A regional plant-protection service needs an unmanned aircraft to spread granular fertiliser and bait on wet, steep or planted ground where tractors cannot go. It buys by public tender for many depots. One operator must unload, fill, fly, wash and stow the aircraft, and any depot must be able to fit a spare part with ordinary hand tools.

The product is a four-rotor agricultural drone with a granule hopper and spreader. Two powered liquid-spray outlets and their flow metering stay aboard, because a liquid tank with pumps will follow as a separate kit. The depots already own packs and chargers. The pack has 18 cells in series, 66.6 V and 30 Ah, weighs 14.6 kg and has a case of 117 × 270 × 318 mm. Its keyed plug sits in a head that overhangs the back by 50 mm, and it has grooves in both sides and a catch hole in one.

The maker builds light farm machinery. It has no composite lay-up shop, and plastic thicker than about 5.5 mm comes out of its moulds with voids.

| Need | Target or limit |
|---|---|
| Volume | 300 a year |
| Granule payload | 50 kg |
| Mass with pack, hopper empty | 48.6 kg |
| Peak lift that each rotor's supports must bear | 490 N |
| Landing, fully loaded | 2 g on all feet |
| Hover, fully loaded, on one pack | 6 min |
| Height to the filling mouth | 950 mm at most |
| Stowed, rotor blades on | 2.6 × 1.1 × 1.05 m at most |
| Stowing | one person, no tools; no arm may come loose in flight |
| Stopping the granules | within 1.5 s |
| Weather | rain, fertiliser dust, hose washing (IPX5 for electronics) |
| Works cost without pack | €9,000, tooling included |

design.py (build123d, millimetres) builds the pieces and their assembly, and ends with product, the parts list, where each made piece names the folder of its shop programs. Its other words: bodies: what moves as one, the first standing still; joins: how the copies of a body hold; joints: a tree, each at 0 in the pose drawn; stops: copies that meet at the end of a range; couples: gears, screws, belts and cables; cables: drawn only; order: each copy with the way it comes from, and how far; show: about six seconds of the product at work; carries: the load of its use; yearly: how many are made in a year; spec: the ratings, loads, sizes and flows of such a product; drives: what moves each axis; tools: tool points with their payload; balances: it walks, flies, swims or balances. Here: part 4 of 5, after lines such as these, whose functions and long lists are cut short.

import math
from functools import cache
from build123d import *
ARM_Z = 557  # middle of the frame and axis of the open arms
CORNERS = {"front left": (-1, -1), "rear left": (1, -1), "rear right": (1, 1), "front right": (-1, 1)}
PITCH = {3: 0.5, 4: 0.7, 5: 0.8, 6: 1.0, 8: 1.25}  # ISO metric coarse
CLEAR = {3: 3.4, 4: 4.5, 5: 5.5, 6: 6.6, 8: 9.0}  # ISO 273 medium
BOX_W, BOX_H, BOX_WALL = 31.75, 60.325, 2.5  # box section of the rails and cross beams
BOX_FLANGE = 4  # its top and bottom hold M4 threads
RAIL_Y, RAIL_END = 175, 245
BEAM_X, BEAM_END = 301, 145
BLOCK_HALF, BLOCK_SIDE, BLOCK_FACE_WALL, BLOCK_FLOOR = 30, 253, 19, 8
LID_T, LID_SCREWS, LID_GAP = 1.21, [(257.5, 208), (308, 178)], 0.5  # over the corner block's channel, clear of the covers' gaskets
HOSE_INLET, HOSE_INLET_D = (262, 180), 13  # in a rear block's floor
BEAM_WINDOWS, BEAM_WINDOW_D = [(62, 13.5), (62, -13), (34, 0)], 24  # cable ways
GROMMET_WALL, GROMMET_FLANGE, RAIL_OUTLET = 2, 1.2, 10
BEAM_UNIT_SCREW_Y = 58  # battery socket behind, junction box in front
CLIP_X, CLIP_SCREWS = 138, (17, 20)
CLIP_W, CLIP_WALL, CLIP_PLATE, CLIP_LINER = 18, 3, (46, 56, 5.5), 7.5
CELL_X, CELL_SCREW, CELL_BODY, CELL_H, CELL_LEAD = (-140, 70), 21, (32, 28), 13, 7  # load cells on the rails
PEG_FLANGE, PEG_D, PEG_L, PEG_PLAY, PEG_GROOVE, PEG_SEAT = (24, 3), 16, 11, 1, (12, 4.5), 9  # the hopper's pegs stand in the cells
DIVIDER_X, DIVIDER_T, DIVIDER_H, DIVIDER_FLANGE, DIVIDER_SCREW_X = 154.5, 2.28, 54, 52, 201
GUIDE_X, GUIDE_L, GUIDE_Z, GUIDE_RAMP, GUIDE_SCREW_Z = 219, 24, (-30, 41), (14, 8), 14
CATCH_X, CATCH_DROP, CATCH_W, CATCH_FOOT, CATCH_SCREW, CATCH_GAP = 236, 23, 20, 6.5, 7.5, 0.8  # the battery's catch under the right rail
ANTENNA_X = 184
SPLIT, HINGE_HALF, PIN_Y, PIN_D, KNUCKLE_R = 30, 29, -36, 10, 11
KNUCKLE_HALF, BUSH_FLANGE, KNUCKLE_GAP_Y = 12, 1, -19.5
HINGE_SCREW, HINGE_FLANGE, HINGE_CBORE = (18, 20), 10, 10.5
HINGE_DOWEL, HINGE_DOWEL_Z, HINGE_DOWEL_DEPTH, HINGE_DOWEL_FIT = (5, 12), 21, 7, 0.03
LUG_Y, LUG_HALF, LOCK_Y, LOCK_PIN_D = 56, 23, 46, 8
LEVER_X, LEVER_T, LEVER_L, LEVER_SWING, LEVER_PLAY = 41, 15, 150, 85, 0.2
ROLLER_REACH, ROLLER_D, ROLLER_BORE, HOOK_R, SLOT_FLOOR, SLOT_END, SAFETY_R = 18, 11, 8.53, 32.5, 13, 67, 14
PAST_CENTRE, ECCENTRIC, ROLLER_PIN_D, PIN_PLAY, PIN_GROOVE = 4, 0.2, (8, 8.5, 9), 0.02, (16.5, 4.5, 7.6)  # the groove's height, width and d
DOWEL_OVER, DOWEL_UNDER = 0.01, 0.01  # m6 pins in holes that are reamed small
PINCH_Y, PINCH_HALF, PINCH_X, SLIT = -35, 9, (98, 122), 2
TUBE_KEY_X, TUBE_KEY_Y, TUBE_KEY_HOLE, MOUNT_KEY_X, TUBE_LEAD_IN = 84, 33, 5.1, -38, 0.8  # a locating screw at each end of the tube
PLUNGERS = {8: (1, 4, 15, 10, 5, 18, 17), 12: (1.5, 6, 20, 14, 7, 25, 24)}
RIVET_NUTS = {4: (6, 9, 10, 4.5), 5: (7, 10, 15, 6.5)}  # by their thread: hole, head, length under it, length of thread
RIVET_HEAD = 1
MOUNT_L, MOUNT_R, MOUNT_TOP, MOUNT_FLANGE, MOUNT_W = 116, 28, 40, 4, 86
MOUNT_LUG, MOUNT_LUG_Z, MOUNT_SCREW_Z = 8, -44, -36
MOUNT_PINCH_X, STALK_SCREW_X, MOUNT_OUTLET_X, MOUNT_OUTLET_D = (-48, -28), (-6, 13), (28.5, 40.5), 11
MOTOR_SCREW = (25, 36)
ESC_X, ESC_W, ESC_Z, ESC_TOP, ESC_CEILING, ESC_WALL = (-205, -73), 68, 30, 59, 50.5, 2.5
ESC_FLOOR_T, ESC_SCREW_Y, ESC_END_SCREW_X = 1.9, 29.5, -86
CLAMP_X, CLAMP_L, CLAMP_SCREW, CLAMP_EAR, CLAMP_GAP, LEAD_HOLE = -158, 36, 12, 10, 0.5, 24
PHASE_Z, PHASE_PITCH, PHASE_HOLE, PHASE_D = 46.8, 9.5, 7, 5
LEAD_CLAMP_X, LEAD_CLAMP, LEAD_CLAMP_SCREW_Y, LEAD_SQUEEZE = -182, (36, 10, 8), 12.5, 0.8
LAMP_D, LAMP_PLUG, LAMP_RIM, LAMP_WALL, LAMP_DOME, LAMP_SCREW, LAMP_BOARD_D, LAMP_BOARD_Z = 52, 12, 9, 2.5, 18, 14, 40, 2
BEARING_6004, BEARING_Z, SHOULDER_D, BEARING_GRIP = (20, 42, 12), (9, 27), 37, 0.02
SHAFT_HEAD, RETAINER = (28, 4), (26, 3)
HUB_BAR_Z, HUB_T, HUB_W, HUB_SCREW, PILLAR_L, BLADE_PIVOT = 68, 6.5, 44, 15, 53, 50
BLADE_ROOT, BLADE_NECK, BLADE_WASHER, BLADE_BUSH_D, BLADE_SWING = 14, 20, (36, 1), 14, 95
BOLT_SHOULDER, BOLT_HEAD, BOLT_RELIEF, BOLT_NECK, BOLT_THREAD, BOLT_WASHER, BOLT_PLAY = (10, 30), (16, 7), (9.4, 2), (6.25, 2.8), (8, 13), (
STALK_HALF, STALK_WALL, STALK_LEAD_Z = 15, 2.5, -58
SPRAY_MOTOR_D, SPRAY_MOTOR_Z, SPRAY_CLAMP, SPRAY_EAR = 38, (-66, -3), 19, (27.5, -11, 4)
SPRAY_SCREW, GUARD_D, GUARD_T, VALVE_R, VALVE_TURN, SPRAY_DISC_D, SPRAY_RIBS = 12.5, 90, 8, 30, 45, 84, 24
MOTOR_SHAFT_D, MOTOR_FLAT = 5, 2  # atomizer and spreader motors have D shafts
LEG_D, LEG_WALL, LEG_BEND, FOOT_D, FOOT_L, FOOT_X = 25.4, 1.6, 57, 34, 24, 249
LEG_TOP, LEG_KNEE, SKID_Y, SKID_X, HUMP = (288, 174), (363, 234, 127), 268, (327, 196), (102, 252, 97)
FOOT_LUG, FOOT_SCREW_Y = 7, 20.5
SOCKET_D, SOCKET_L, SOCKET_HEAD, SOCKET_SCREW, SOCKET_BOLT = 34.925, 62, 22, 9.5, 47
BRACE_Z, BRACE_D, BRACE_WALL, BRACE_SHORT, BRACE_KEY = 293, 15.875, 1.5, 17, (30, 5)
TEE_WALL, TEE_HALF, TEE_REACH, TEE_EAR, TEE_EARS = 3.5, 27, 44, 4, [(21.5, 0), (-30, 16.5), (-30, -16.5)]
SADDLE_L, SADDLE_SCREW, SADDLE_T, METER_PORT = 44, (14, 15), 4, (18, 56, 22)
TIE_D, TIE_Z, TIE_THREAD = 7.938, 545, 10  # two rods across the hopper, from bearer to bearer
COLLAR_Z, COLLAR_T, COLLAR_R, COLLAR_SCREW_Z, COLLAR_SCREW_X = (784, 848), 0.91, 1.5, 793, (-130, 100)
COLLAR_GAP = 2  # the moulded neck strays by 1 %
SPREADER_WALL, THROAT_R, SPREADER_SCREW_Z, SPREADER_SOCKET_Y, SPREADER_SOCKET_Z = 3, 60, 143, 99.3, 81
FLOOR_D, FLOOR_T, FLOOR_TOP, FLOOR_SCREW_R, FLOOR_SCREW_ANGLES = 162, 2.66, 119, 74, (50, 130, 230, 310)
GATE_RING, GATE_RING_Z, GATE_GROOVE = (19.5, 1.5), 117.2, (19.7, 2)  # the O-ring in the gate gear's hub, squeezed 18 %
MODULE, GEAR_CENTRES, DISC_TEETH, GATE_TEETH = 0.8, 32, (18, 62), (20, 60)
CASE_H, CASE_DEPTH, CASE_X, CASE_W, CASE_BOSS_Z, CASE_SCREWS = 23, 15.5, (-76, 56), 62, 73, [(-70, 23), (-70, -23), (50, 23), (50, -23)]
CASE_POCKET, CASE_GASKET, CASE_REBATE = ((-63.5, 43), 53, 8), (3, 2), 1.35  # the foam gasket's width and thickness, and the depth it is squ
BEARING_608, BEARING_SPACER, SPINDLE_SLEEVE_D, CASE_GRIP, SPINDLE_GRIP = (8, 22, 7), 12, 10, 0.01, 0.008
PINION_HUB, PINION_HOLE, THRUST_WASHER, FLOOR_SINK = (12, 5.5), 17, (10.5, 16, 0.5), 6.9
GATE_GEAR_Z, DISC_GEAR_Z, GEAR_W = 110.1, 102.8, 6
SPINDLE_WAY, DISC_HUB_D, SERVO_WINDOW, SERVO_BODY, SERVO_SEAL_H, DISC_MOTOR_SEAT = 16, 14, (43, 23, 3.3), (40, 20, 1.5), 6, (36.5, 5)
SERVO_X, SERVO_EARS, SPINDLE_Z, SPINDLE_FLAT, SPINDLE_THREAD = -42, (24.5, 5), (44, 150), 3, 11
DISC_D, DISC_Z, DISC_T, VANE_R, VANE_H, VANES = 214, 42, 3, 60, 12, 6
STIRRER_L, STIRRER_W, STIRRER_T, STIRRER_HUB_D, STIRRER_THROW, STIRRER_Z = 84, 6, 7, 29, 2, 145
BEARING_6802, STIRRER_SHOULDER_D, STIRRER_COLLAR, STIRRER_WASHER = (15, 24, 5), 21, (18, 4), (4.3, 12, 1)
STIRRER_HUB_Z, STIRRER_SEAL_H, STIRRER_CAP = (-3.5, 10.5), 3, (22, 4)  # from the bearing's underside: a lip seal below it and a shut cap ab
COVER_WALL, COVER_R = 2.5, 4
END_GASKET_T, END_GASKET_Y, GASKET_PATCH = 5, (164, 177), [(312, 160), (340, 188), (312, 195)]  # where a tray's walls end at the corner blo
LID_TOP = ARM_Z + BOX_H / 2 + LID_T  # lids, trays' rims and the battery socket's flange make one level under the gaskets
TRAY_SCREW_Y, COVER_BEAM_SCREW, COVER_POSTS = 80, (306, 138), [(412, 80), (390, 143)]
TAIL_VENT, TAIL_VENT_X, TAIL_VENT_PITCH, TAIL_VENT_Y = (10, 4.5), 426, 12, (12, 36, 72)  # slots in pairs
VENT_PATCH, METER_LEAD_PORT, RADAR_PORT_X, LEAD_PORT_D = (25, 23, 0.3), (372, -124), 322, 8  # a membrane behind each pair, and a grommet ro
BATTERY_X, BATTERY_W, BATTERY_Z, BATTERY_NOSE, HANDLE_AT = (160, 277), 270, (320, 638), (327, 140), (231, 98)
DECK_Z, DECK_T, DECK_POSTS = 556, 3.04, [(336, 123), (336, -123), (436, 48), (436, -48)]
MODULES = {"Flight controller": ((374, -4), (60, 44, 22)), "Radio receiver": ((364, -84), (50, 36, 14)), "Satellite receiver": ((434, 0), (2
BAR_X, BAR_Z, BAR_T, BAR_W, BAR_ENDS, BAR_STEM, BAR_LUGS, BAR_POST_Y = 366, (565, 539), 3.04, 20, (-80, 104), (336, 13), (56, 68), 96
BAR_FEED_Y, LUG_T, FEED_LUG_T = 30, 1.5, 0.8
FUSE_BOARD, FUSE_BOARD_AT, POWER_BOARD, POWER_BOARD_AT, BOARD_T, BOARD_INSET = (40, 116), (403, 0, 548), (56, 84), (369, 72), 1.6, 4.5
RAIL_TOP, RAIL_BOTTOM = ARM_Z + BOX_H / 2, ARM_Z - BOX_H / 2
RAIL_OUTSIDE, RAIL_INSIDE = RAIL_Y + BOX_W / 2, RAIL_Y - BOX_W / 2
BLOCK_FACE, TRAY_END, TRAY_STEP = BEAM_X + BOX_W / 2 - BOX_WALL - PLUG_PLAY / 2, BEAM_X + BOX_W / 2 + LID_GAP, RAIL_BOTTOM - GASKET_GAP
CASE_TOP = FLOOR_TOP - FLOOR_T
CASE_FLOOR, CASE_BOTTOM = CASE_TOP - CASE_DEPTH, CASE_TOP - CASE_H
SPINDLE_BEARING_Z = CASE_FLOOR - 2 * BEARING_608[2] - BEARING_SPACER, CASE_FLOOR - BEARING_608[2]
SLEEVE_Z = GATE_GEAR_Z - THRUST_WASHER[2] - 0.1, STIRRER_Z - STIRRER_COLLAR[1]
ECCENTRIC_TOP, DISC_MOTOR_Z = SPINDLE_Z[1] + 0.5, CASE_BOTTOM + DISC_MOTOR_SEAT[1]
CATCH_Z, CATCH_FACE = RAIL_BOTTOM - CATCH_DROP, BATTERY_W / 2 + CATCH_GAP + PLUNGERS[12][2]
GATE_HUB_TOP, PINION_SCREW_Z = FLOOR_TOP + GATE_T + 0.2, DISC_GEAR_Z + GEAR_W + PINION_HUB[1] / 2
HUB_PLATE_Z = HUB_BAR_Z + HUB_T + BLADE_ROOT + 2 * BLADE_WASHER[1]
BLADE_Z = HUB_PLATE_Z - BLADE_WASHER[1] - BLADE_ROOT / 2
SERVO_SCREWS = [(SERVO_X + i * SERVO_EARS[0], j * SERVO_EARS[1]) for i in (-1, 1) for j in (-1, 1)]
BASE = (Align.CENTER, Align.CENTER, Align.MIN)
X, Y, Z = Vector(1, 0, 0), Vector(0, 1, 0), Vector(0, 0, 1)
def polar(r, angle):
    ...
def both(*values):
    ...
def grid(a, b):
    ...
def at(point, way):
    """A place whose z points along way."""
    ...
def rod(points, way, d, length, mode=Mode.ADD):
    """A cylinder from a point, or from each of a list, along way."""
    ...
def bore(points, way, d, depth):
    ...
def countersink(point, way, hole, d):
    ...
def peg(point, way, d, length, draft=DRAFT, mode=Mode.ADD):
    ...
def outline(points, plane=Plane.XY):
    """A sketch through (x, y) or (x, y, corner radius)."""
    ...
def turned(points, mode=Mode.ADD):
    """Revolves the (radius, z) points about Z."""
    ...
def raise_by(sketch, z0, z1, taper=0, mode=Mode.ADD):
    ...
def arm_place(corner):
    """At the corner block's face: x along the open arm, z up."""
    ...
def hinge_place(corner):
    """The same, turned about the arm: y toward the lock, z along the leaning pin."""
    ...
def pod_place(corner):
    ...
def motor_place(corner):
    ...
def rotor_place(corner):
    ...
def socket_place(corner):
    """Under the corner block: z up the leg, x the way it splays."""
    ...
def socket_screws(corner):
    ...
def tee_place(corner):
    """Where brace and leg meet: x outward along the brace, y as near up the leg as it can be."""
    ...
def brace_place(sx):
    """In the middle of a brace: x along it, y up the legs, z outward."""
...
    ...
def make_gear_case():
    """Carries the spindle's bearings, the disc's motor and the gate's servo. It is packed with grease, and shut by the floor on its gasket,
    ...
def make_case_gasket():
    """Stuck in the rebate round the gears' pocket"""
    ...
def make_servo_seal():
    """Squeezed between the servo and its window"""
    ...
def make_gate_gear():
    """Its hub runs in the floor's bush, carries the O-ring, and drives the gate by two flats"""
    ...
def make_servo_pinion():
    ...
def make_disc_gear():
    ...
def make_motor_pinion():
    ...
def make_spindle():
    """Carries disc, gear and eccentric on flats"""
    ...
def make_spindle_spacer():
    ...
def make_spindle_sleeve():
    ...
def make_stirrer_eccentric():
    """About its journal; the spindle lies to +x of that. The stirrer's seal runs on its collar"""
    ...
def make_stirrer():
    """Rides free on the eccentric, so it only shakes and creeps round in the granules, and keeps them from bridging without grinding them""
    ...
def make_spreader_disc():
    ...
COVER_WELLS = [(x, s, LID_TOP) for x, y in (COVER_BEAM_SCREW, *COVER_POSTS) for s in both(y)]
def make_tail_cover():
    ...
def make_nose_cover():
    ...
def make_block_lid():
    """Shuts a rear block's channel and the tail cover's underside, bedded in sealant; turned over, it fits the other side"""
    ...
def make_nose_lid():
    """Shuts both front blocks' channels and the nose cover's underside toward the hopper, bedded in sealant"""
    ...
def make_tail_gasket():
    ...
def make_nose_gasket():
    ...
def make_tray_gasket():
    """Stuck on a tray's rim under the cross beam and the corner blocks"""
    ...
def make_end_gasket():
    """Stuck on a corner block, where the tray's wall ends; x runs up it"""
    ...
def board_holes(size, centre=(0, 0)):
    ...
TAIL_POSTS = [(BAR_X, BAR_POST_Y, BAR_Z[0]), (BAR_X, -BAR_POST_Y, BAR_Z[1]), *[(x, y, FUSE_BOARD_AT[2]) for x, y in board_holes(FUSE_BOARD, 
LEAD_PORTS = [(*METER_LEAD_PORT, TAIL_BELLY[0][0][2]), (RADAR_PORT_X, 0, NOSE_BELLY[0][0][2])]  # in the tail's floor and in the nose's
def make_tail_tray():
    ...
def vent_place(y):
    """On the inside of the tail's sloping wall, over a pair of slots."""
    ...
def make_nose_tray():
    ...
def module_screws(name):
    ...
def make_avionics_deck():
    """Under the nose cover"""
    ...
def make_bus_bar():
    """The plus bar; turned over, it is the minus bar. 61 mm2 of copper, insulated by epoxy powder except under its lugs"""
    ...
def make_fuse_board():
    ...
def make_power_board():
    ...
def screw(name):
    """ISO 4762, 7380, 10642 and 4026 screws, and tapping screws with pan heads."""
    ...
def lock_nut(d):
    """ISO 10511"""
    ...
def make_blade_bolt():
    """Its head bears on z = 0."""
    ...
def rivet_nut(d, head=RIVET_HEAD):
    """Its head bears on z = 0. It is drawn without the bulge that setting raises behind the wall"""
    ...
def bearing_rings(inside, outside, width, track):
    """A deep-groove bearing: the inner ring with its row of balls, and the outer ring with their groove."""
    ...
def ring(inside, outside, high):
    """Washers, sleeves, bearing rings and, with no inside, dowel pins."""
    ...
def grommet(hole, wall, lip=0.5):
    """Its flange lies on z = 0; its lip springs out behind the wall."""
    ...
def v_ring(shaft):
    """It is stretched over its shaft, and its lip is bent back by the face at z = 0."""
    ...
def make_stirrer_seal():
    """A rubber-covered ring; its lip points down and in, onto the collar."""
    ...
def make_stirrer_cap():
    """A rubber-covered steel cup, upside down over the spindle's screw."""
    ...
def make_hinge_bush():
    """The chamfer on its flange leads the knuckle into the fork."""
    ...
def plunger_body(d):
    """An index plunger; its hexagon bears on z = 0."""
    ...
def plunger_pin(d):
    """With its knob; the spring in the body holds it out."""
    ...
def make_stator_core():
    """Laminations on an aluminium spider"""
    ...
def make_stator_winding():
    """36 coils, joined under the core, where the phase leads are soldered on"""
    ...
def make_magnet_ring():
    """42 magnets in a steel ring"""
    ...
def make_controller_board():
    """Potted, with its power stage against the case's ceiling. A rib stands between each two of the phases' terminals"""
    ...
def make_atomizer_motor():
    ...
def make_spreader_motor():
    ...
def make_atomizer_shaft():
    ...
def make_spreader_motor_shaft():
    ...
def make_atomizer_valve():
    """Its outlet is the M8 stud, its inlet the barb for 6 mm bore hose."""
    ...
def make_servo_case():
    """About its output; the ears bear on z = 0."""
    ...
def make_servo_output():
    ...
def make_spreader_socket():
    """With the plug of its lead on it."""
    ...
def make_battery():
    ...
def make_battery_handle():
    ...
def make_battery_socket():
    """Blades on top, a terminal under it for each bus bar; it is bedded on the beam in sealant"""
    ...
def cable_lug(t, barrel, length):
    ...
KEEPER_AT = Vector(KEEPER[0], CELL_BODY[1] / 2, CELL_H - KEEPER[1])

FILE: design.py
def make_load_cell():
    """Its middle weighs; that has a socket for the hopper's peg, and a thread across it for the keeper."""
    with BuildPart() as cell:
        with BuildSketch():
            RectangleRounded(2 * CELL_SCREW + 10, CELL_BODY[1], 4)
        extrude(amount=4)
        with BuildSketch():
            RectangleRounded(*CELL_BODY, 4)
        extrude(amount=CELL_H)
        bore((0, 0, CELL_H), -Z, PEG_D + PEG_PLAY, PEG_L + 0.5)
        countersink((0, 0, CELL_H), -Z, PEG_D + PEG_PLAY, PEG_D + PEG_PLAY + 2)
        bore(KEEPER_AT, -Y, 4, CELL_BODY[1])
        bore([(x, 0, 0) for x in both(CELL_SCREW)], Z, CLEAR[4], 4)
    return cell.part


def cased_module(length, width, high, screw_y, hole, plugs):
    """A sealed box with an ear on each side and its keyed sockets toward -x"""
    with BuildPart() as module:
        with BuildSketch():
            RectangleRounded(length, width, 4)
        extrude(amount=high)
        chamfer(module.edges().group_by(Axis.Z)[-1], 1.5)
        with BuildSketch():
            SlotCenterToCenter(2 * screw_y, 9, rotation=90)
        extrude(amount=3)
        bore([(0, y, 0) for y in both(screw_y)], Z, hole, 3)
        with Locations((-length / 2, 0, high / 2)):
            with GridLocations(0, width / (plugs + 0.5), 1, plugs):
                Box(6, 7, 6)
    return module.part


def deck_module(name):
    length, width, high = MODULES[name][1]
    return cased_module(length, width, high, width / 2 + 4.5, CLEAR[3], int(width // 11))


def make_junction_box():
    return cased_module(24, 2 * BEAM_UNIT_SCREW_Y - 12, 18, BEAM_UNIT_SCREW_Y, CLEAR[4], 5)


def brace_seat():
    """The groove and four threads by which a unit sits on a brace."""
    bore((-70, 0, 0), X, BRACE_D, 140)
    bore([(x, y, 0) for x, y in grid(*SADDLE_SCREW)], Z, 4, 9)


def make_radar():
    with BuildPart() as radar:
        with BuildSketch():
            RectangleRounded(104, 108, 14)
        extrude(amount=52, taper=5)
        fillet(radar.edges().group_by(Axis.Z)[-1], 8)
        rod((0, 50, 18), Y, 12, 14)
        brace_seat()
    return radar.part


def make_flow_meter():
    with BuildPart() as meter:
        raise_by(outline([(-42, 46, 8), (-42, -4, 10), (-22, -40, 8), (22, -40, 8), (42, -4, 10), (42, 46, 8)]), 0, 36, 4)
        rod([(x, 18, 30) for x in both(METER_PORT[0])], Z, 34, 13)
        rod([(x, -METER_PORT[1], METER_PORT[2]) for x in both(METER_PORT[0])], Y, 13, 2 * METER_PORT[1])
        bore([(x, -METER_PORT[1], METER_PORT[2]) for x in both(METER_PORT[0])], Y, 8, 2 * METER_PORT[1])
        brace_seat()
    return meter.part


def make_antenna():
    lean = Vector(0.28, 0.06, -1)
    with BuildPart() as antenna:
        turned([(0, 4), (4, 4), (4, 0), (6, 0), (6, -10), (0, -10)])
        peg((0, 0, -6), lean, 8.5, 138, 0.4)
    return antenna.part


# Where the copies go

REAR = ["rear left", "rear right"]
ENDS = [Location(), NOSE]  # tail, nose
HINGES = [hinge_place(c) for c in CORNERS]
PODS = [pod_place(c) for c in CORNERS]
MOTORS = [motor_place(c) for c in CORNERS]
ROTORS = [rotor_place(c) for c in CORNERS]
PIVOTS = [rotor * Rot(0, 0, a) * Pos(BLADE_PIVOT, 0, 0) for rotor in ROTORS for a in (0, 180)]
CLOCKWISE, ANTICLOCKWISE = PIVOTS[0:2] + PIVOTS[4:6], PIVOTS[2:4] + PIVOTS[6:8]
LAMPS = [pod * Pos(MOUNT_L / 2, 0, 0) * Rot(0, 90, 0) for pod in PODS]
STALKS = [pod_place(c) * Rot(90, 0, 0) for c in REAR]
HEADS = [pod_place(c) * HEAD * Pos(0, 0, SPRAY_MOTOR_Z[0]) * Rot(0, 0, -CORNERS[c][1] * VALVE_TURN) for c in REAR]
TEES = [tee_place(c) for c in CORNERS]
BRACES = [brace_place(-1), brace_place(1)]
FEET = [Plane((sx * FOOT_X, sy * SKID_Y, FOOT_D / 2), x_dir=Y, z_dir=X).location for sx, sy in CORNERS.values()]
CLIPS = [Plane((sx * CLIP_X, sy * (RAIL_Y + BOX_W / 2), ARM_Z), x_dir=Y * sy, z_dir=X * sx * sy).location for sx, sy in CORNERS.values()]
CELLS = [Pos(CELL_X[sx > 0], sy * RAIL_Y, RAIL_TOP) * Rot(0, 0, 90 - 90 * sy) for sx, sy in CORNERS.values()]
LIDS = [Pos(0, 0, LID_TOP) * Rot(180, 0, 0), Pos(0, 0, RAIL_TOP)]
END_GASKETS = [Plane((sx * BLOCK_FACE, sy * sum(END_GASKET_Y) / 2, (RAIL_TOP + TRAY_STEP) / 2), x_dir=Z, z_dir=X * sx).location for sx, sy in CORNERS.values()]
VENT_PATCHES = [vent_place(y) for y in both(*TAIL_VENT_Y)]
SAFETIES = [hinge * Pos(LEVER_X + SAFETY_R, LOCK_Y, LUG_HALF) for hinge in HINGES]
CATCH = at((CATCH_X, CATCH_FACE, CATCH_Z), Y)
GUIDES = [Plane((GUIDE_X, sy * (RAIL_Y - BOX_W / 2), ARM_Z), x_dir=X * sy, z_dir=-Y * sy).location for sy in (-1, 1)]
WINDOWS = [end * at((BEAM_X + BOX_W / 2, side * y, ARM_Z + z), X) for end, used in zip(ENDS, (BEAM_WINDOWS, BEAM_WINDOWS[:1])) for y, z in used for side in (-1, 1)]
BARS = [Pos(0, 0, BAR_Z[0]), Pos(0, 0, BAR_Z[1] + BAR_T) * Rot(180, 0, 0)]
LUGS = [Pos(BAR_X, y, z + BAR_T) for z in BAR_Z for y in both(*BAR_LUGS)]
PHASE_LUGS = [pod * Pos(p - Z * LUG_T) * Rot(0, 0, 180) for pod in PODS for p in TERMINALS]
FEED_LUGS = [Pos(BAR_X, side * BAR_FEED_Y, z + BAR_T) * Rot(0, 0, turn) for side, z, turn in zip((1, -1), BAR_Z, (180, -90))]
TONGUES = [tongue for k in (0, 1) for tongue in (*[(lug, LUG_T) for lug in LUGS[4 * k:4 * k + 4]], (FEED_LUGS[k], FEED_LUG_T))]
DECK = NOSE * Pos(0, 0, DECK_Z + DECK_T)
STANDOFF = 8 - DECK_T
PINION_TURN = Rot(0, 0, 180 / GATE_TEETH[0])
SPREADER_MOTOR, SERVO = SPREADER * Pos(GEAR_CENTRES, 0, DISC_MOTOR_Z), SPREADER * Pos(-GEAR_CENTRES, 0, CASE_BOTTOM)
STIRRER = SPREADER * Pos(-STIRRER_THROW, 0, STIRRER_Z)
MOTOR_PINION = SPREADER * Pos(GEAR_CENTRES, 0, 0) * Rot(0, 0, 180 / DISC_TEETH[0])
COLLAR = Pos(0, 0, sum(COLLAR_Z) / 2)
UNDER = Rot(180, 0, 0)
LEG_BOLTS = [socket_bolt(c) for c in CORNERS]

# Fasteners: what is bought, and where each copy bears; z points the way it came from
FASTENERS = {
    "Rail screw": ("ISO7380 M5x8", [at((x, sy * RAIL_OUTSIDE, ARM_Z + z), Y * sy) for sy in (-1, 1) for x, z in plug_screws(RAIL_END)]),
    "Beam screw": ("ISO7380 M5x8", [end * at((BEAM_X + BOX_W / 2, y, ARM_Z + z), X) for end in ENDS for y, z in plug_screws(BEAM_END)]),
    "Divider screw": ("ISO7380 M4x10", [at((DIVIDER_SCREW_X, sy * (RAIL_INSIDE - DIVIDER_T), ARM_Z + z), -Y * sy) for sy in (-1, 1) for z in both(GUIDE_SCREW_Z)]),
    "Guide screw": ("ISO4762 M4x25", [guide * Pos(0, y, GUIDE_SEAT) for guide in GUIDES for y in both(GUIDE_SCREW_Z)]),
    "Clip screw": ("ISO7380 M4x8", [clip * at((CLIP_PLATE[2], y, z), X) for clip in CLIPS for z, y in grid(*CLIP_SCREWS)]),
    "Cell screw": ("ISO7380 M4x8", [place * Pos(x, 0, 4) for place in CELLS for x in both(CELL_SCREW)]),
    "Keeper screw": ("ISO7380 M4x25", [place * at(KEEPER_AT, Y) for place in CELLS]),
    "Catch block screw": ("ISO7380 M4x10", [Pos(CATCH_X, RAIL_Y + y, RAIL_BOTTOM - CATCH_FOOT) * UNDER for y in both(CATCH_SCREW)]),
    "Lid screw": ("ISO7380 M3x6", [Pos(sx * x, sy * y, LID_TOP) for sx, sy in CORNERS.values() for x, y in LID_SCREWS]),
    "Socket screw": ("ISO4762 M6x20", [Pos(p + Z * BLOCK_FLOOR) for c in CORNERS for p in socket_screws(c)]),
    "Leg bolt": ("ISO7380 M5x45", [at(middle + across * (SOCKET_D / 2), across) for middle, across in LEG_BOLTS]),
    "Leg nut": ("ISO10511 M5", [at(middle - across * (SOCKET_D / 2), -across) for middle, across in LEG_BOLTS]),
    "Tee screw": ("ISO7380 M4x14", [tee * Pos(*p, TEE_EAR) for tee in TEES for p in TEE_EARS]),
    "Tee nut": ("ISO10511 M4", [tee * Pos(*p, -TEE_EAR) * UNDER for tee in TEES for p in TEE_EARS]),
    "Foot screw": ("ISO7380 M4x20", [foot * at((FOOT_LUG, FOOT_SCREW_Y, 0), X) for foot in FEET]),
    "Foot nut": ("ISO10511 M4", [foot * at((-FOOT_LUG, FOOT_SCREW_Y, 0), -X) for foot in FEET]),
    "Saddle screw": ("ISO7380 M4x12", [brace * UNDER * Pos(*p, CLAMP_GAP + SADDLE_T) for brace in BRACES for p in grid(*SADDLE_SCREW)]),
    "Hinge screw": ("ISO4762 M6x20", [hinge * at((HINGE_FLANGE, y, z), X) for hinge in HINGES for y, z in grid(*HINGE_SCREW)]),
    "Roller pin screw": ("ISO4026 M4x6", [hinge * at(ROLLER_PIN + (0, PIN_GROOVE[2] / 2 + 6, PIN_GROOVE[0]), Y) for hinge in HINGES]),
    "Sleeve screw": ("ISO4762 M5x16", [hinge * Pos(x, PINCH_Y, PINCH_HALF) for hinge in HINGES for x in PINCH_X]),
    "Tube screw": ("ISO7380 M5x10", [hinge * at((TUBE_KEY_X, TUBE_KEY_Y, 0), Y) for hinge in HINGES]),
    "Mount key screw": ("ISO4026 M5x16", [pod * Pos(MOUNT_KEY_X, 0, MOUNT_TOP - 1) for pod in PODS]),
    "Mount screw": ("ISO4762 M5x16", [pod * at((x, MOUNT_LUG, MOUNT_SCREW_Z), Y) for pod in PODS for x in MOUNT_PINCH_X]),
    "Motor screw": ("ISO4762 M5x12", [motor * Pos(*p, -MOUNT_FLANGE) * UNDER for motor in MOTORS for p in grid(*MOTOR_SCREW)]),
    "Retainer screw": ("ISO7380 M8x16", [rotor * Pos(0, 0, BEARING_Z[0] - RETAINER[1]) * UNDER for rotor in ROTORS]),
    "Hub screw": ("ISO7380 M5x55", [rotor * Pos(*p, HUB_PLATE_Z + HUB_T) for rotor in ROTORS for p in grid(HUB_SCREW, HUB_SCREW)]),
    "Blade nut": ("ISO10511 M8", [pivot * Pos(0, 0, HUB_BAR_Z - BOLT_WASHER[2]) * UNDER for pivot in PIVOTS]),
    "Controller screw": ("ISO7380 M4x10", [pod * Pos(*p, ESC_Z - ESC_FLOOR_T) * UNDER for pod in PODS for p in ESC_END_SCREWS]),
    "Phase screw": ("ISO7380 M5x8", [lug * UNDER for lug in PHASE_LUGS]),
    "Lead clamp screw": ("TAPPING 2.9x9.5", [pod * Pos(LEAD_CLAMP_X, y, ESC_Z - ESC_FLOOR_T) * UNDER for pod in PODS for y in both(LEAD_CLAMP_SCREW_Y)]),
    "Clamp screw": ("ISO4762 M4x50", [pod * Pos(*p, -CLAMP_EAR) * UNDER for pod in PODS for p in ESC_SCREWS]),
    "Lamp board screw": ("TAPPING 3.5x13", [lamp * Pos(x, 0, LAMP_BOARD_Z + BOARD_T) for lamp in LAMPS for x in both(LAMP_SCREW)]),
    "Lamp screw": ("TAPPING 2.9x13", [lamp * at((0, y, -LAMP_PLUG / 2), Y * y) for lamp in LAMPS for y in both(MOUNT_R)]),
    "Stalk screw": ("ISO7380 M4x35", [stalk * Pos(x, MOUNT_SCREW_Z, STALK_HALF) for stalk in STALKS for x in STALK_SCREW_X]),
    "Stalk nut": ("ISO10511 M4", [stalk * Pos(x, MOUNT_SCREW_Z, -STALK_HALF) * UNDER for stalk in STALKS for x in STALK_SCREW_X]),
    "Neck screw": ("ISO7380 M4x14", [stalk * Pos(ear + Z * SPRAY_EAR[2]) for stalk in STALKS for ear in STALK_EARS]),
    "Neck nut": ("ISO10511 M4", [stalk * Pos(ear - Z * SPRAY_EAR[2]) * UNDER for stalk in STALKS for ear in STALK_EARS]),
    "Cup screw": ("ISO7380 M3x8", [stalk * at(STALK_KEY + Z * z, Z * z) for stalk in STALKS for z in both(SPRAY_MOTOR_D / 2 + 3.5)]),
    "Guard screw": ("ISO4762 M3x10", [head * Pos(0, y, 3.2 - GUARD_T) * UNDER for head in HEADS for y in both(SPRAY_SCREW)]),
    "Atomizer nut": ("ISO10511 M5", [head * Pos(0, 0, -GUARD_T - 5) * UNDER for head in HEADS]),
    "Collar screw": ("ISO7380 M4x14", [nut * Pos(0, 0, COLLAR_GAP + COLLAR_T) for nut in COLLAR_NUTS]),
    "Outlet screw": ("ISO7380 M4x14", [nut * Pos(0, 0, RIVET_HEAD + SPREADER_WALL + 0.25) for nut in OUTLET_NUTS]),
    "Peg screw": ("ISO4762 M5x25", [nut * Pos(0, 0, PEG_SEAT) for nut in PEG_NUTS]),
    "Tie screw": ("ISO7380 M4x12", TIE_SCREWS),
    "Floor screw": ("TAPPING 3.5x13", [SPREADER * Pos(polar(FLOOR_SCREW_R, a) + Z * CASE_TOP) * UNDER for a in FLOOR_SCREW_ANGLES]),
    "Case screw": ("ISO10642 M3x8", [SPREADER * Pos(*p, FLOOR_TOP - (FLOOR_SINK - 2.24 * 3) / 2) for p in CASE_SCREWS]),
    "Motor pinion screw": ("ISO4026 M3x4", [MOTOR_PINION * at((MOTOR_FLAT + 4, 0, PINION_SCREW_Z), X)]),
    "Servo screw": ("ISO4762 M3x8", [SPREADER * Pos(*p, CASE_BOTTOM - 2.5) * UNDER for p in SERVO_SCREWS]),
    "Pinion screw": ("ISO7380 M3x10", [SPREADER * Pos(-GEAR_CENTRES, 0, GATE_GEAR_Z + GEAR_W - 3.5)]),
    "Spreader motor screw": ("ISO7380 M3x8", [SPREADER * Pos(GEAR_CENTRES, y, CASE_FLOOR) for y in both(SPRAY_SCREW)]),

    "Spindle screw": ("ISO7380 M4x10", [SPREADER * Pos(0, 0, ECCENTRIC_TOP + STIRRER_WASHER[2]), SPREADER * Pos(0, 0, DISC_Z) * UNDER]),
    "Battery socket screw": ("ISO7380 M4x10", [Pos(BEAM_X, y, RAIL_TOP + 6) for y in both(BEAM_UNIT_SCREW_Y)]),
    "Terminal screw": ("ISO4762 M6x12", [Pos(BAR_STEM[0], side * BAR_STEM[1], z) * UNDER for side, z in zip((1, -1), BAR_Z)]),
    "Lug screw": ("ISO7380 M5x12", [lug * Pos(0, 0, t) for lug, t in TONGUES]),
    "Lug nut": ("ISO10511 M5", [lug * Pos(0, 0, -BAR_T) * UNDER for lug, _ in TONGUES]),
    "Bar screw": ("TAPPING 3.5x13", [Pos(x, y, z + BAR_T) for x, y, z in TAIL_POSTS[:2]]),
    "Tray screw": ("ISO4762 M4x8", [end * Pos(BEAM_X, y, RAIL_BOTTOM - 3) * UNDER for end in ENDS for y in both(TRAY_SCREW_Y)]),
    "Fuse board screw": ("TAPPING 3.5x13", [Pos(x, y, z + BOARD_T) for x, y, z in TAIL_POSTS[2:]]),
    "Deck screw": ("TAPPING 3.5x13", [DECK * Pos(*p) for p in DECK_POSTS]),
    "Module screw": ("ISO7380 M3x6", [DECK * Pos(*p, 3) for name in MODULES for p in module_screws(name)]),
    "Board screw": ("ISO7380 M3x6", [DECK * Pos(*p, STANDOFF + BOARD_T) for p in board_holes(POWER_BOARD, POWER_BOARD_AT)]),
    "Junction box screw": ("ISO7380 M4x8", [Pos(-BEAM_X, y, LID_TOP + 3) for y in both(BEAM_UNIT_SCREW_Y)]),
    "Cover screw": ("ISO4762 M4x8", [end * Pos(x, y, z + 3) for end in ENDS for x, y, z in COVER_WELLS[:2]]),
    "Post screw": ("TAPPING 3.5x13", [end * Pos(x, y, z + 3) for end in ENDS for x, y, z in COVER_WELLS[2:]]),
    "Handle screw": ("ISO7380 M5x10", [Pos(HANDLE_AT[0], y, BATTERY_Z[1] + 4) for y in both(HANDLE_AT[1])]),
}


def fasteners(name):
    size, places = FASTENERS[name]
    return copies(lock_nut(int(size[-1])) if name.endswith("nut") else screw(size), places)


def copies(piece, places):
    return [place * piece for place in places]


if __name__ == "__main__":
    inner_6004, outer_6004 = bearing_rings(*BEARING_6004, 27)
    inner_6802, outer_6802 = bearing_rings(*BEARING_6802, 17.9)
    inner_608, outer_608 = ring(8, 12.5, 7), ring(12.6, 22, 7)
    spreader_bearings = [SPREADER * Pos(0, 0, z) for z in SPINDLE_BEARING_Z]
    assembly = Compound(children=[
        Pos(0, -RAIL_Y, ARM_Z) * make_left_rail(),  # Left rail-1
        Pos(0, RAIL_Y, ARM_Z) * make_right_rail(),  # Right rail-1
        *copies(make_cross_beam(), [end * Pos(BEAM_X, 0, ARM_Z) * Rot(0, 0, 90) for end in ENDS]),  # Cross beam
        make_front_left_block(),  # Front left block-1
        make_rear_left_block(),  # Rear left block-1
        make_rear_right_block(),  # Rear right block-1
        make_front_right_block(),  # Front right block-1
        *fasteners("Rail screw"),  # Rail screw
        *fasteners("Beam screw"),  # Beam screw
        Pos(0, 0, ARM_Z) * make_divider(),  # Divider-1
        *fasteners("Divider screw"),  # Divider screw
        *copies(make_battery_guide(), GUIDES),  # Battery guide
        *fasteners("Guide screw"),  # Guide screw
        *copies(make_arm_clip(), CLIPS),  # Arm clip
        *copies(make_clip_liner(), [clip * Pos(*folded_tube_centre()) for clip in CLIPS]),  # Clip liner
        *fasteners("Clip screw"),  # Clip screw
        *copies(grommet(BEAM_WINDOW_D, BOX_WALL), WINDOWS),  # Beam grommet
        Pos(ANTENNA_X, RAIL_Y, RAIL_BOTTOM) * UNDER * grommet(RAIL_OUTLET, BOX_FLANGE),  # Rail grommet-1
        *copies(make_load_cell(), CELLS),  # Load cell
        *fasteners("Cell screw"),  # Cell screw
        Pos(ANTENNA_X, -RAIL_Y, RAIL_BOTTOM) * make_antenna(),  # Antenna-1
        *copies(grommet(HOSE_INLET_D, BLOCK_FLOOR), [Pos(HOSE_INLET[0], y, ARM_Z - BLOCK_HALF) * UNDER for y in both(HOSE_INLET[1])]),  # Hose grommet
        *copies(make_block_lid(), LIDS),  # Block lid
        NOSE * Pos(0, 0, RAIL_TOP) * make_nose_lid(),  # Nose lid-1
        *fasteners("Lid screw"),  # Lid screw
        *copies(make_end_gasket(), END_GASKETS),  # End gasket
        Plane((CATCH_X, RAIL_Y, RAIL_BOTTOM), x_dir=Y, z_dir=X).location * make_catch_block(),  # Catch block-1
        *fasteners("Catch block screw"),  # Catch block screw
        CATCH * plunger_body(12),  # Catch body-1
        CATCH * plunger_pin(12),  # Catch pin-1

        *copies(make_landing_loop(), ENDS),  # Landing loop
        *copies(make_leg_socket(), [socket_place(c) for c in CORNERS]),  # Leg socket
        *fasteners("Socket screw"),  # Socket screw
        *fasteners("Leg bolt"),  # Leg bolt
        *fasteners("Leg nut"),  # Leg nut
        *copies(make_leg_brace(), BRACES),  # Leg brace
        *copies(make_tee_half_a(), TEES),  # Tee half A
        *copies(make_tee_half_b(), TEES),  # Tee half B
        *fasteners("Tee screw"),  # Tee screw
        *fasteners("Tee nut"),  # Tee nut
        *copies(make_foot_sleeve(), FEET),  # Foot sleeve
        *fasteners("Foot screw"),  # Foot screw
        *fasteners("Foot nut"),  # Foot nut
        BRACES[0] * make_radar(),  # Radar-1
        BRACES[1] * make_flow_meter(),  # Flow meter-1
        *copies(make_brace_saddle(), [brace * UNDER for brace in BRACES]),  # Brace saddle
        *fasteners("Saddle screw"),  # Saddle screw

        *copies(make_hinge_base(), HINGES),  # Hinge base
        *copies(ring(0, *HINGE_DOWEL), [hinge * at((-HINGE_DOWEL_DEPTH, 0, z), X) for hinge in HINGES for z in both(HINGE_DOWEL_Z)]),  # Hinge dowel
        *fasteners("Hinge screw"),  # Hinge screw
        *copies(ring(0, PIN_D + DOWEL_OVER, 55), [hinge * Pos(SPLIT, PIN_Y, -27.5) for hinge in HINGES]),  # Fold pin
        *copies(make_lock_roller(), [hinge * Pos(LEVER_X - ROLLER_REACH, LOCK_Y, 0) for hinge in HINGES]),  # Lock roller
        *copies(make_roller_pin(), [hinge * Pos(ROLLER_PIN) for hinge in HINGES]),  # Roller pin
        *fasteners("Roller pin screw"),  # Roller pin screw
        *copies(make_hinge_sleeve(), HINGES),  # Hinge sleeve
        *copies(make_hinge_bush(), [hinge * at((SPLIT, PIN_Y, z), Z * z) for hinge in HINGES for z in both(KNUCKLE_HALF)]),  # Hinge bush
        *copies(make_lock_lever(), [hinge * Pos(LEVER_X, LOCK_Y, 0) for hinge in HINGES]),  # Lock lever
        *copies(ring(0, LOCK_PIN_D + DOWEL_OVER, 45), [hinge * Pos(LEVER_X, LOCK_Y, -22.5) for hinge in HINGES]),  # Lever pin
        *copies(plunger_body(8), SAFETIES),  # Plunger body
        *copies(plunger_pin(8), SAFETIES),  # Plunger pin
        *fasteners("Tube screw"),  # Tube screw
        *fasteners("Sleeve screw"),  # Sleeve screw
        *copies(make_arm_tube(), [arm_place(c) for c in CORNERS]),  # Arm tube

        *copies(make_motor_mount(), PODS),  # Motor mount
        *fasteners("Mount key screw"),  # Mount key screw
        *fasteners("Mount screw"),  # Mount screw
        *copies(make_motor_base(), MOTORS),  # Motor base
        *fasteners("Motor screw"),  # Motor screw
        *copies(make_stator_core(), MOTORS),  # Stator core
        *copies(make_stator_winding(), MOTORS),  # Stator winding
        *copies(outer_6004, [motor * Pos(0, 0, z) for motor in MOTORS for z in BEARING_Z]),  # Motor bearing outer
        *copies(inner_6004, [motor * Pos(0, 0, z) for motor in MOTORS for z in BEARING_Z]),  # Motor bearing inner
        *copies(ring(35, 41.6, 1), [motor * Pos(0, 0, BEARING_Z[1] - 1) for motor in MOTORS]),  # Wave washer
        *copies(make_bearing_spacer(), [motor * Pos(0, 0, BEARING_Z[0] + BEARING_6004[2]) for motor in MOTORS]),  # Bearing spacer
        *copies(make_rotor_bell(), ROTORS),  # Rotor bell
        *copies(make_magnet_ring(), ROTORS),  # Magnet ring
        *copies(make_rotor_shaft(), ROTORS),  # Rotor shaft
        *copies(make_shaft_retainer(), [rotor * Pos(0, 0, BEARING_Z[0] - RETAINER[1]) for rotor in ROTORS]),  # Shaft retainer
        *fasteners("Retainer screw"),  # Retainer screw
        *copies(make_rotor_hub(), ROTORS),  # Rotor hub
        *copies(make_hub_plate(), [rotor * Pos(0, 0, HUB_PLATE_Z) for rotor in ROTORS]),  # Hub plate
        *fasteners("Hub screw"),  # Hub screw
        *copies(make_clockwise_blade(), [pivot * Pos(0, 0, BLADE_Z) for pivot in CLOCKWISE]),  # Clockwise blade
        *copies(make_anticlockwise_blade(), [pivot * Pos(0, 0, BLADE_Z) for pivot in ANTICLOCKWISE]),  # Anticlockwise blade
        *copies(make_clockwise_core(), [pivot * Pos(0, 0, BLADE_Z) for pivot in CLOCKWISE]),  # Clockwise core
        *copies(make_anticlockwise_core(), [pivot * Pos(0, 0, BLADE_Z) for pivot in ANTICLOCKWISE]),  # Anticlockwise core
        *copies(make_blade_bush(), [pivot * Pos(0, 0, HUB_BAR_Z + HUB_T) for pivot in PIVOTS]),  # Blade bush
        *copies(ring(BLADE_BUSH_D + 0.2, *BLADE_WASHER), [pivot * Pos(0, 0, z) for pivot in PIVOTS for z in (HUB_BAR_Z + HUB_T, HUB_PLATE_Z - BLADE_WASHER[1])]),  # Blade washer
        *copies(make_blade_bolt(), [pivot * Pos(0, 0, HUB_PLATE_Z + HUB_T) for pivot in PIVOTS]),  # Blade bolt
        *copies(ring(*BOLT_WASHER), [pivot * Pos(0, 0, HUB_BAR_Z - BOLT_WASHER[2]) for pivot in PIVOTS]),  # Blade nut washer
        *fasteners("Blade nut"),  # Blade nut

        *copies(make_controller_case(), PODS),  # Controller case
        *copies(make_controller_board(), PODS),  # Speed controller
        *copies(make_controller_floor(), [pod * Pos(0, 0, ESC_Z - ESC_FLOOR_T) for pod in PODS]),  # Controller floor
        *fasteners("Controller screw"),  # Controller screw
        *copies(grommet(LEAD_HOLE, 7.5, lip=0), [pod * Pos(CLAMP_X, 0, ESC_Z) for pod in PODS]),  # Controller grommet
        *copies(make_phase_grommet(), [pod * Pos(ESC_X[1], 0, PHASE_Z) * Rot(0, 90, 0) for pod in PODS]),  # Phase grommet
        *copies(cable_lug(LUG_T, 8, 14), PHASE_LUGS),  # Phase lug
        *fasteners("Phase screw"),  # Phase screw
        *copies(make_lead_clamp(), [pod * Plane.YZ.shift_origin((0, 0, ESC_Z)).offset(LEAD_CLAMP_X - LEAD_CLAMP[2] / 2).location for pod in PODS]),  # Lead clamp
        *fasteners("Lead clamp screw"),  # Lead clamp screw
        *copies(make_controller_saddle(), [pod * Pos(CLAMP_X, 0, 0) for pod in PODS]),  # Controller saddle
        *copies(make_controller_strap(), [pod * Pos(CLAMP_X, 0, 0) * UNDER for pod in PODS]),  # Controller strap
        *fasteners("Clamp screw"),  # Clamp screw
        *copies(make_lamp_housing(), LAMPS),  # Lamp housing
        *copies(make_lamp_board(), [lamp * Pos(0, 0, LAMP_BOARD_Z) for lamp in LAMPS]),  # Lamp board
        *fasteners("Lamp board screw"),  # Lamp board screw
        *copies(make_lamp_lens(), [lamp * Pos(0, 0, LAMP_RIM) for lamp in LAMPS]),  # Lamp lens
        *fasteners("Lamp screw"),  # Lamp screw

        *copies(ring(9.2, MOUNT_OUTLET_D + 0.08, 20), [pod_place(c) * Pos(x, 0, MOUNT_LUG_Z) for c in REAR for x in MOUNT_OUTLET_X]),  # Outlet sleeve
        *copies(make_left_stalk_shell(), STALKS),  # Left stalk shell
        *copies(make_right_stalk_shell(), STALKS),  # Right stalk shell
        *fasteners("Stalk screw"),  # Stalk screw
        *fasteners("Stalk nut"),  # Stalk nut
        *fasteners("Neck screw"),  # Neck screw
        *fasteners("Neck nut"),  # Neck nut
        *copies(make_atomizer_motor(), [head * UNDER for head in HEADS]),  # Atomizer motor
        *fasteners("Cup screw"),  # Cup screw
        *copies(make_atomizer_shaft(), [head * UNDER for head in HEADS]),  # Atomizer shaft
        *copies(make_atomizer_guard(), HEADS),  # Atomizer guard
        *fasteners("Guard screw"),  # Guard screw
        *copies(make_atomizer_valve(), [head * Pos(VALVE_R, 0, 0) for head in HEADS]),  # Atomizer valve
        *copies(make_atomizer_disc(), [head * Pos(0, 0, -GUARD_T - 5) for head in HEADS]),  # Atomizer disc
        *fasteners("Atomizer nut"),  # Atomizer nut

        make_hopper(),  # Hopper-1
        *copies(make_hopper_bearer(), [Pos(sum(CELL_X) / 2, 0, 0) * turn for turn in (NOSE, Location())]),  # Hopper bearer
        *copies(make_hopper_tie(), [Pos(x, 0, TIE_Z) for x in CELL_X]),  # Hopper tie
        *fasteners("Tie screw"),  # Tie screw
        *copies(rivet_nut(5), PEG_NUTS),  # Peg nut
        *copies(make_hopper_peg(), PEG_NUTS),  # Hopper peg
        *fasteners("Peg screw"),  # Peg screw
        *fasteners("Keeper screw"),  # Keeper screw
        *copies(make_collar_half(), [COLLAR, COLLAR * UNDER]),  # Collar half
        *fasteners("Collar screw"),  # Collar screw
        *copies(rivet_nut(4, COLLAR_GAP), COLLAR_NUTS),  # Collar nut
        SPREADER * make_spreader_housing(),  # Spreader housing-1
        *fasteners("Outlet screw"),  # Outlet screw
        *copies(rivet_nut(4), OUTLET_NUTS),  # Outlet nut
        SPREADER * at((0, SPREADER_SOCKET_Y, SPREADER_SOCKET_Z), Y) * make_spreader_socket(),  # Spreader socket-1
        SPREADER * Pos(0, 0, CASE_TOP) * make_gate_floor(),  # Gate floor-1
        *fasteners("Floor screw"),  # Floor screw
        SPREADER * Pos(0, 0, FLOOR_TOP + 0.05) * make_gate(),  # Gate-1
        SPREADER * make_gate_gear(),  # Gate gear-1
        SPREADER * make_gate_bush(),  # Gate bush-1
        SPREADER * Pos(0, 0, GATE_RING_Z) * Torus(sum(GATE_RING) / 2, GATE_RING[1] / 2),  # Gate seal-1
        SPREADER * make_gear_case(),  # Gear case-1
        SPREADER * Pos(0, 0, CASE_TOP - CASE_REBATE) * make_case_gasket(),  # Case gasket-1
        *fasteners("Case screw"),  # Case screw
        SPREADER * Pos(SERVO_X, 0, CASE_BOTTOM) * make_servo_seal(),  # Servo seal-1
        SERVO * make_servo_case(),  # Servo case-1
        SERVO * PINION_TURN * make_servo_output(),  # Servo output-1
        *fasteners("Servo screw"),  # Servo screw
        SPREADER * Pos(-GEAR_CENTRES, 0, 0) * PINION_TURN * make_servo_pinion(),  # Servo pinion-1
        *fasteners("Pinion screw"),  # Pinion screw
        SPREADER_MOTOR * make_spreader_motor(),  # Spreader motor-1
        SPREADER_MOTOR * Rot(0, 0, 180 / DISC_TEETH[0]) * make_spreader_motor_shaft(),  # Spreader motor shaft-1
        *fasteners("Spreader motor screw"),  # Spreader motor screw
        MOTOR_PINION * make_motor_pinion(),  # Motor pinion-1
        *fasteners("Motor pinion screw"),  # Motor pinion screw
        *copies(outer_608, spreader_bearings),  # Spindle bearing outer
        *copies(inner_608, spreader_bearings),  # Spindle bearing inner
        spreader_bearings[0] * Pos(0, 0, BEARING_608[2]) * make_spindle_spacer(),  # Spindle spacer-1
        SPREADER * make_spindle(),  # Spindle-1
        SPREADER * make_disc_gear(),  # Disc gear-1
        SPREADER * Pos(0, 0, SLEEVE_Z[0]) * make_spindle_sleeve(),  # Spindle sleeve-1
        SPREADER * Pos(0, 0, SLEEVE_Z[0]) * ring(*THRUST_WASHER),  # Thrust washer-1
        SPREADER * Pos(0, 0, GATE_HUB_TOP) * v_ring(SPINDLE_SLEEVE_D),  # Spindle seal-1
        STIRRER * Pos(0, 0, -STIRRER_Z) * make_stirrer_eccentric(),  # Stirrer eccentric-1
        STIRRER * inner_6802,  # Stirrer bearing inner-1
        STIRRER * outer_6802,  # Stirrer bearing outer-1
        STIRRER * make_stirrer(),  # Stirrer-1
        STIRRER * Pos(0, 0, STIRRER_HUB_Z[0]) * make_stirrer_seal(),  # Stirrer seal-1
        STIRRER * Pos(0, 0, STIRRER_HUB_Z[1] - STIRRER_CAP[1]) * make_stirrer_cap(),  # Stirrer cap-1
        SPREADER * Pos(0, 0, ECCENTRIC_TOP) * ring(*STIRRER_WASHER),  # Spindle washer-1
        SPREADER * Pos(0, 0, CASE_BOSS_Z) * UNDER * v_ring(DISC_HUB_D),  # Disc seal-1
        SPREADER * make_spreader_disc(),  # Spreader disc-1
        *fasteners("Spindle screw"),  # Spindle screw

        make_battery_socket(),  # Battery socket-1
        *fasteners("Battery socket screw"),  # Battery socket screw
        *copies(make_bus_bar(), BARS),  # Bus bar
        *fasteners("Terminal screw"),  # Terminal screw
        *copies(cable_lug(LUG_T, 8, 14), LUGS),  # Cable lug
        *copies(cable_lug(FEED_LUG_T, 5, 9), FEED_LUGS),  # Feed lug
        *fasteners("Lug screw"),  # Lug screw
        *fasteners("Lug nut"),  # Lug nut
        *fasteners("Bar screw"),  # Bar screw
        make_tail_tray(),  # Tail tray-1
        NOSE * make_nose_tray(),  # Nose tray-1
        *copies(make_tray_gasket(), [end * Pos(0, 0, TRAY_STEP) for end in ENDS]),  # Tray gasket
        *copies(Box(*VENT_PATCH, align=BASE), VENT_PATCHES),  # Vent patch
        *copies(grommet(LEAD_PORT_D, COVER_WALL), [end * Pos(port) * UNDER for end, port in zip(ENDS, LEAD_PORTS)]),  # Tray grommet
        *fasteners("Tray screw"),  # Tray screw
        Pos(FUSE_BOARD_AT) * make_fuse_board(),  # Fuse board-1
        *fasteners("Fuse board screw"),  # Fuse board screw
        NOSE * Pos(0, 0, DECK_Z) * make_avionics_deck(),  # Avionics deck-1
        *fasteners("Deck screw"),  # Deck screw
        DECK * Pos(*MODULES["Flight controller"][0]) * deck_module("Flight controller"),  # Flight controller-1

        DECK * Pos(*MODULES["Radio receiver"][0]) * deck_module("Radio receiver"),  # Radio receiver-1
        DECK * Pos(*MODULES["Satellite receiver"][0]) * deck_module("Satellite receiver"),  # Satellite receiver-1
        *fasteners("Module screw"),  # Module screw
        *copies(ring(3, 4.2, DECK_T + STANDOFF), [DECK * Pos(*p, -DECK_T) for p in board_holes(POWER_BOARD, POWER_BOARD_AT)]),  # Standoff
        DECK * Pos(*POWER_BOARD_AT, STANDOFF) * make_power_board(),  # Power board-1
        *fasteners("Board screw"),  # Board screw
        Pos(-BEAM_X, 0, LID_TOP) * make_junction_box(),  # Junction box-1
        *fasteners("Junction box screw"),  # Junction box screw
        Pos(0, 0, LID_TOP) * make_tail_gasket(),  # Tail gasket-1
        NOSE * Pos(0, 0, LID_TOP) * make_nose_gasket(),  # Nose gasket-1
        make_tail_cover(),  # Tail cover-1
        NOSE * make_nose_cover(),  # Nose cover-1
        *fasteners("Cover screw"),  # Cover screw
        *fasteners("Post screw"),  # Post screw
        make_battery(),  # Battery-1
        Pos(HANDLE_AT[0], 0, 0) * make_battery_handle(),  # Battery handle-1
        *fasteners("Handle screw"),  # Handle screw
    ])


# The product

BLACK, STEEL, ORANGE, NYLON = "black anodised", "stainless steel", "#f4751c plastic", "#1b1d20 plastic"
ALLOY, PROFILE, SHEET = "aluminium 6061-T6", "aluminium 6063-T6", "aluminium 5052-H32"
STAINLESS, HARD = "stainless steel 303", "stainless steel 420"
FOAM = "foam", "black rubber"  # closed-cell chloroprene, which bears weather and grease; self-adhesive on one side
MADE = {
    "Left rail": (ALLOY, BLACK), "Right rail": (ALLOY, BLACK), "Cross beam": (ALLOY, BLACK), "Front left block": (ALLOY, BLACK), "Rear left block": (ALLOY, BLACK),
    "Rear right block": (ALLOY, BLACK), "Front right block": (ALLOY, BLACK), "Divider": (SHEET, BLACK), "Battery guide": ("acetal (POM)", NYLON), "Arm clip": (PROFILE, BLACK),
    "Landing loop": (ALLOY, "black paint"), "Leg socket": (ALLOY, BLACK), "Leg brace": (ALLOY, BLACK), "Tee half A": ("PA6-GF30", NYLON), "Tee half B": ("PA6-GF30", NYLON),
    "Foot sleeve": ("rubber EPDM", "black rubber"), "Brace saddle": (PROFILE, BLACK),
    "Hinge base": (ALLOY, BLACK), "Hinge sleeve": (ALLOY, BLACK), "Lock lever": ("aluminium 7075-T6", BLACK), "Lock roller": (HARD, STEEL),
    "Motor mount": (ALLOY, BLACK), "Motor base": (ALLOY, BLACK), "Rotor bell": (ALLOY, BLACK), "Rotor shaft": (STAINLESS, STEEL), "Shaft retainer": (STAINLESS, STEEL),
    "Rotor hub": ("aluminium 7075-T6", BLACK), "Hub plate": ("aluminium 7075-T6", BLACK),
    "Clockwise blade": ("PA6-GF30", "#515b6b plastic"), "Anticlockwise blade": ("PA6-GF30", "#515b6b plastic"),
    "Controller case": (ALLOY, BLACK), "Controller floor": (SHEET, BLACK), "Controller saddle": (PROFILE, BLACK), "Controller strap": (PROFILE, BLACK),
    "Lamp housing": ("PC", NYLON), "Lamp lens": ("PC", "#c9f5d8 plastic"), "Lamp board": ("FR4", "white"),
    "Left stalk shell": ("PA6-GF30", NYLON), "Right stalk shell": ("PA6-GF30", NYLON), "Atomizer guard": (ALLOY, BLACK), "Atomizer disc": ("acetal (POM)", NYLON),
    "Hopper": ("HDPE", "#e3edf5 plastic"), "Collar half": ("stainless steel 304", STEEL), "Spreader housing": ("PA6-GF30", NYLON), "Spreader disc": ("PA6-GF30", NYLON),
    "Gate floor": ("stainless steel 304", STEEL), "Gate": ("stainless steel 304", STEEL), "Stirrer": (STAINLESS, STEEL), "Gear case": (ALLOY, BLACK),
    "Gate gear": (STAINLESS, STEEL), "Disc gear": (HARD, STEEL), "Servo pinion": (STAINLESS, STEEL), "Motor pinion": (HARD, STEEL),  # fertiliser attacks brass
    "Spindle": (STAINLESS, STEEL),
    "Tail cover": ("ASA", ORANGE), "Nose cover": ("ASA", ORANGE), "Tail tray": ("PC-ABS V0", ORANGE), "Nose tray": ("PC-ABS V0", ORANGE),
    "Bus bar": ("copper", "orange paint"), "Avionics deck": (SHEET, BLACK), "Fuse board": ("FR4", "green"), "Power board": ("FR4", "green"),
    "Clip liner": ("rubber EPDM", "black rubber"), "Phase grommet": ("rubber EPDM", "black rubber"), "Roller pin": (HARD, STEEL),
    "Blade bush": (STAINLESS, STEEL), "Spindle spacer": (STAINLESS, STEEL), "Spindle sleeve": (STAINLESS, STEEL),
    "Block lid": (SHEET, BLACK), "Catch block": (ALLOY, BLACK), "Bearing spacer": (STAINLESS, STEEL), "Hopper peg": (STAINLESS, STEEL),
    "Servo seal": ("rubber NBR", "black rubber"), "Stirrer eccentric": (STAINLESS, STEEL),
    "Clockwise core": ("PA6-GF30", "#515b6b plastic"), "Anticlockwise core": ("PA6-GF30", "#515b6b plastic"),
    "Hopper bearer": (SHEET, "clear anodised aluminium"), "Hopper tie": ("stainless steel 304", STEEL),
    "Nose lid": (SHEET, BLACK), "Tail gasket": FOAM, "Nose gasket": FOAM, "Tray gasket": FOAM, "End gasket": FOAM,
    "Case gasket": FOAM, "Gate bush": ("acetal (POM)", NYLON), "Lead clamp": ("acetal (POM)", NYLON),
}


def unit(name, material, finish, grams, threads=()):
    return {"bought": name, "material": material, "finish": finish, "grams": grams, **({"threads": list(threads)} if threads else {})}


def thread(d, start, end, male=False, pitch=None):
    return {"male": male, "d": d, "pitch": pitch or PITCH[d], "from": list(start), "to": list(end)}


STATOR = "outrunner stator 122 x 20, 36 slots, wound and varnished, 45 KV, 67 V, 8.5 kW peak"
SAFETY = "index plunger M8x1, pin 4, travel 4, no rest position, stainless, 4 to 10 N"
BATTERY_CATCH = "index plunger M12x1.5, pin 6, travel 6, no rest position, stainless, 6 to 18 N"
SPRAY_MOTOR = "sealed brushless motor 38 x 63 with CAN driver, 380 KV, 24 to 81 V, 350 W"
DISC_MOTOR = "sealed brushless motor 36 x 44 with CAN driver and 12 V 3 A servo output, 90 KV, 24 to 81 V, 250 W, 450 W peak"
GATE_SERVO = "waterproof servo standard 60 g, digital, 270 deg, 12 V, 1.5 N m stall"
BATTERY = "lithium smart battery 18S 66.6 V 30 Ah with management board, thermistors, fuse and power button"
MOTOR_THREADS = [thread(3, (0, y, 0), (0, y, -6)) for y in both(SPRAY_SCREW)]
SADDLE_THREADS = [thread(4, (x, y, 0), (x, y, 9)) for x, y in grid(*SADDLE_SCREW)]
PLUNGER_THREAD = {d: [thread(d, (0, 0, -pitch), (0, 0, -length), True, pitch)] for d, (pitch, _, length, *_) in PLUNGERS.items()}
RIVET_THREAD = {d: [thread(d, (0, 0, threaded - length), (0, 0, -length))] for d, (_, _, length, threaded) in RIVET_NUTS.items()}
# Fertiliser rusts plain steel in days: all screws, nuts, pins and bearings are stainless, and the bearings have rubber seals on both sides
A4 = "stainless steel 316"
BRIGHT = ("Rail screw", "Clip screw", "Collar screw", "Hub screw", "Atomizer nut", "Spindle screw")
BOUGHT = {
    **{name: {"bought": size, "material": A4, "finish": STEEL if name in BRIGHT else "black stainless steel"} for name, (size, _) in FASTENERS.items()},
    **{f"{name} bearing {part}": {"bought": f"BEARING {size}", "material": HARD, "finish": STEEL} for name, size in (("Motor", 6004), ("Spindle", 608), ("Stirrer", 6802)) for part in ("outer", "inner")},
    "Hinge dowel": {"bought": "ISO2338 5x12", "material": A4, "finish": STEEL},
    "Collar nut": unit("blind rivet nut M4, 2 mm spacer head, sheet 0.5-3, stainless", A4, STEEL, 1.7, RIVET_THREAD[4]),
    "Outlet nut": unit("blind rivet nut M4, flat head, sheet 0.5-3, stainless", A4, STEEL, 1.4, RIVET_THREAD[4]),
    "Peg nut": unit("blind rivet nut M5, flat head, sheet 3-5.5, stainless", A4, STEEL, 2.4, RIVET_THREAD[5]),
    "Spindle washer": unit("large washer ISO7093 M4, 12 x 1, stainless", A4, STEEL, 0.8),
    "Fold pin": unit("hardened dowel pin 10 m6 x 55, stainless C1, ISO 8734", "hardened steel", STEEL, 33.5),
    "Lever pin": unit("hardened dowel pin 8 m6 x 45, stainless C1, ISO 8734", "hardened steel", STEEL, 17.6),
    "Standoff": {"bought": "STANDOFF M3x8"},
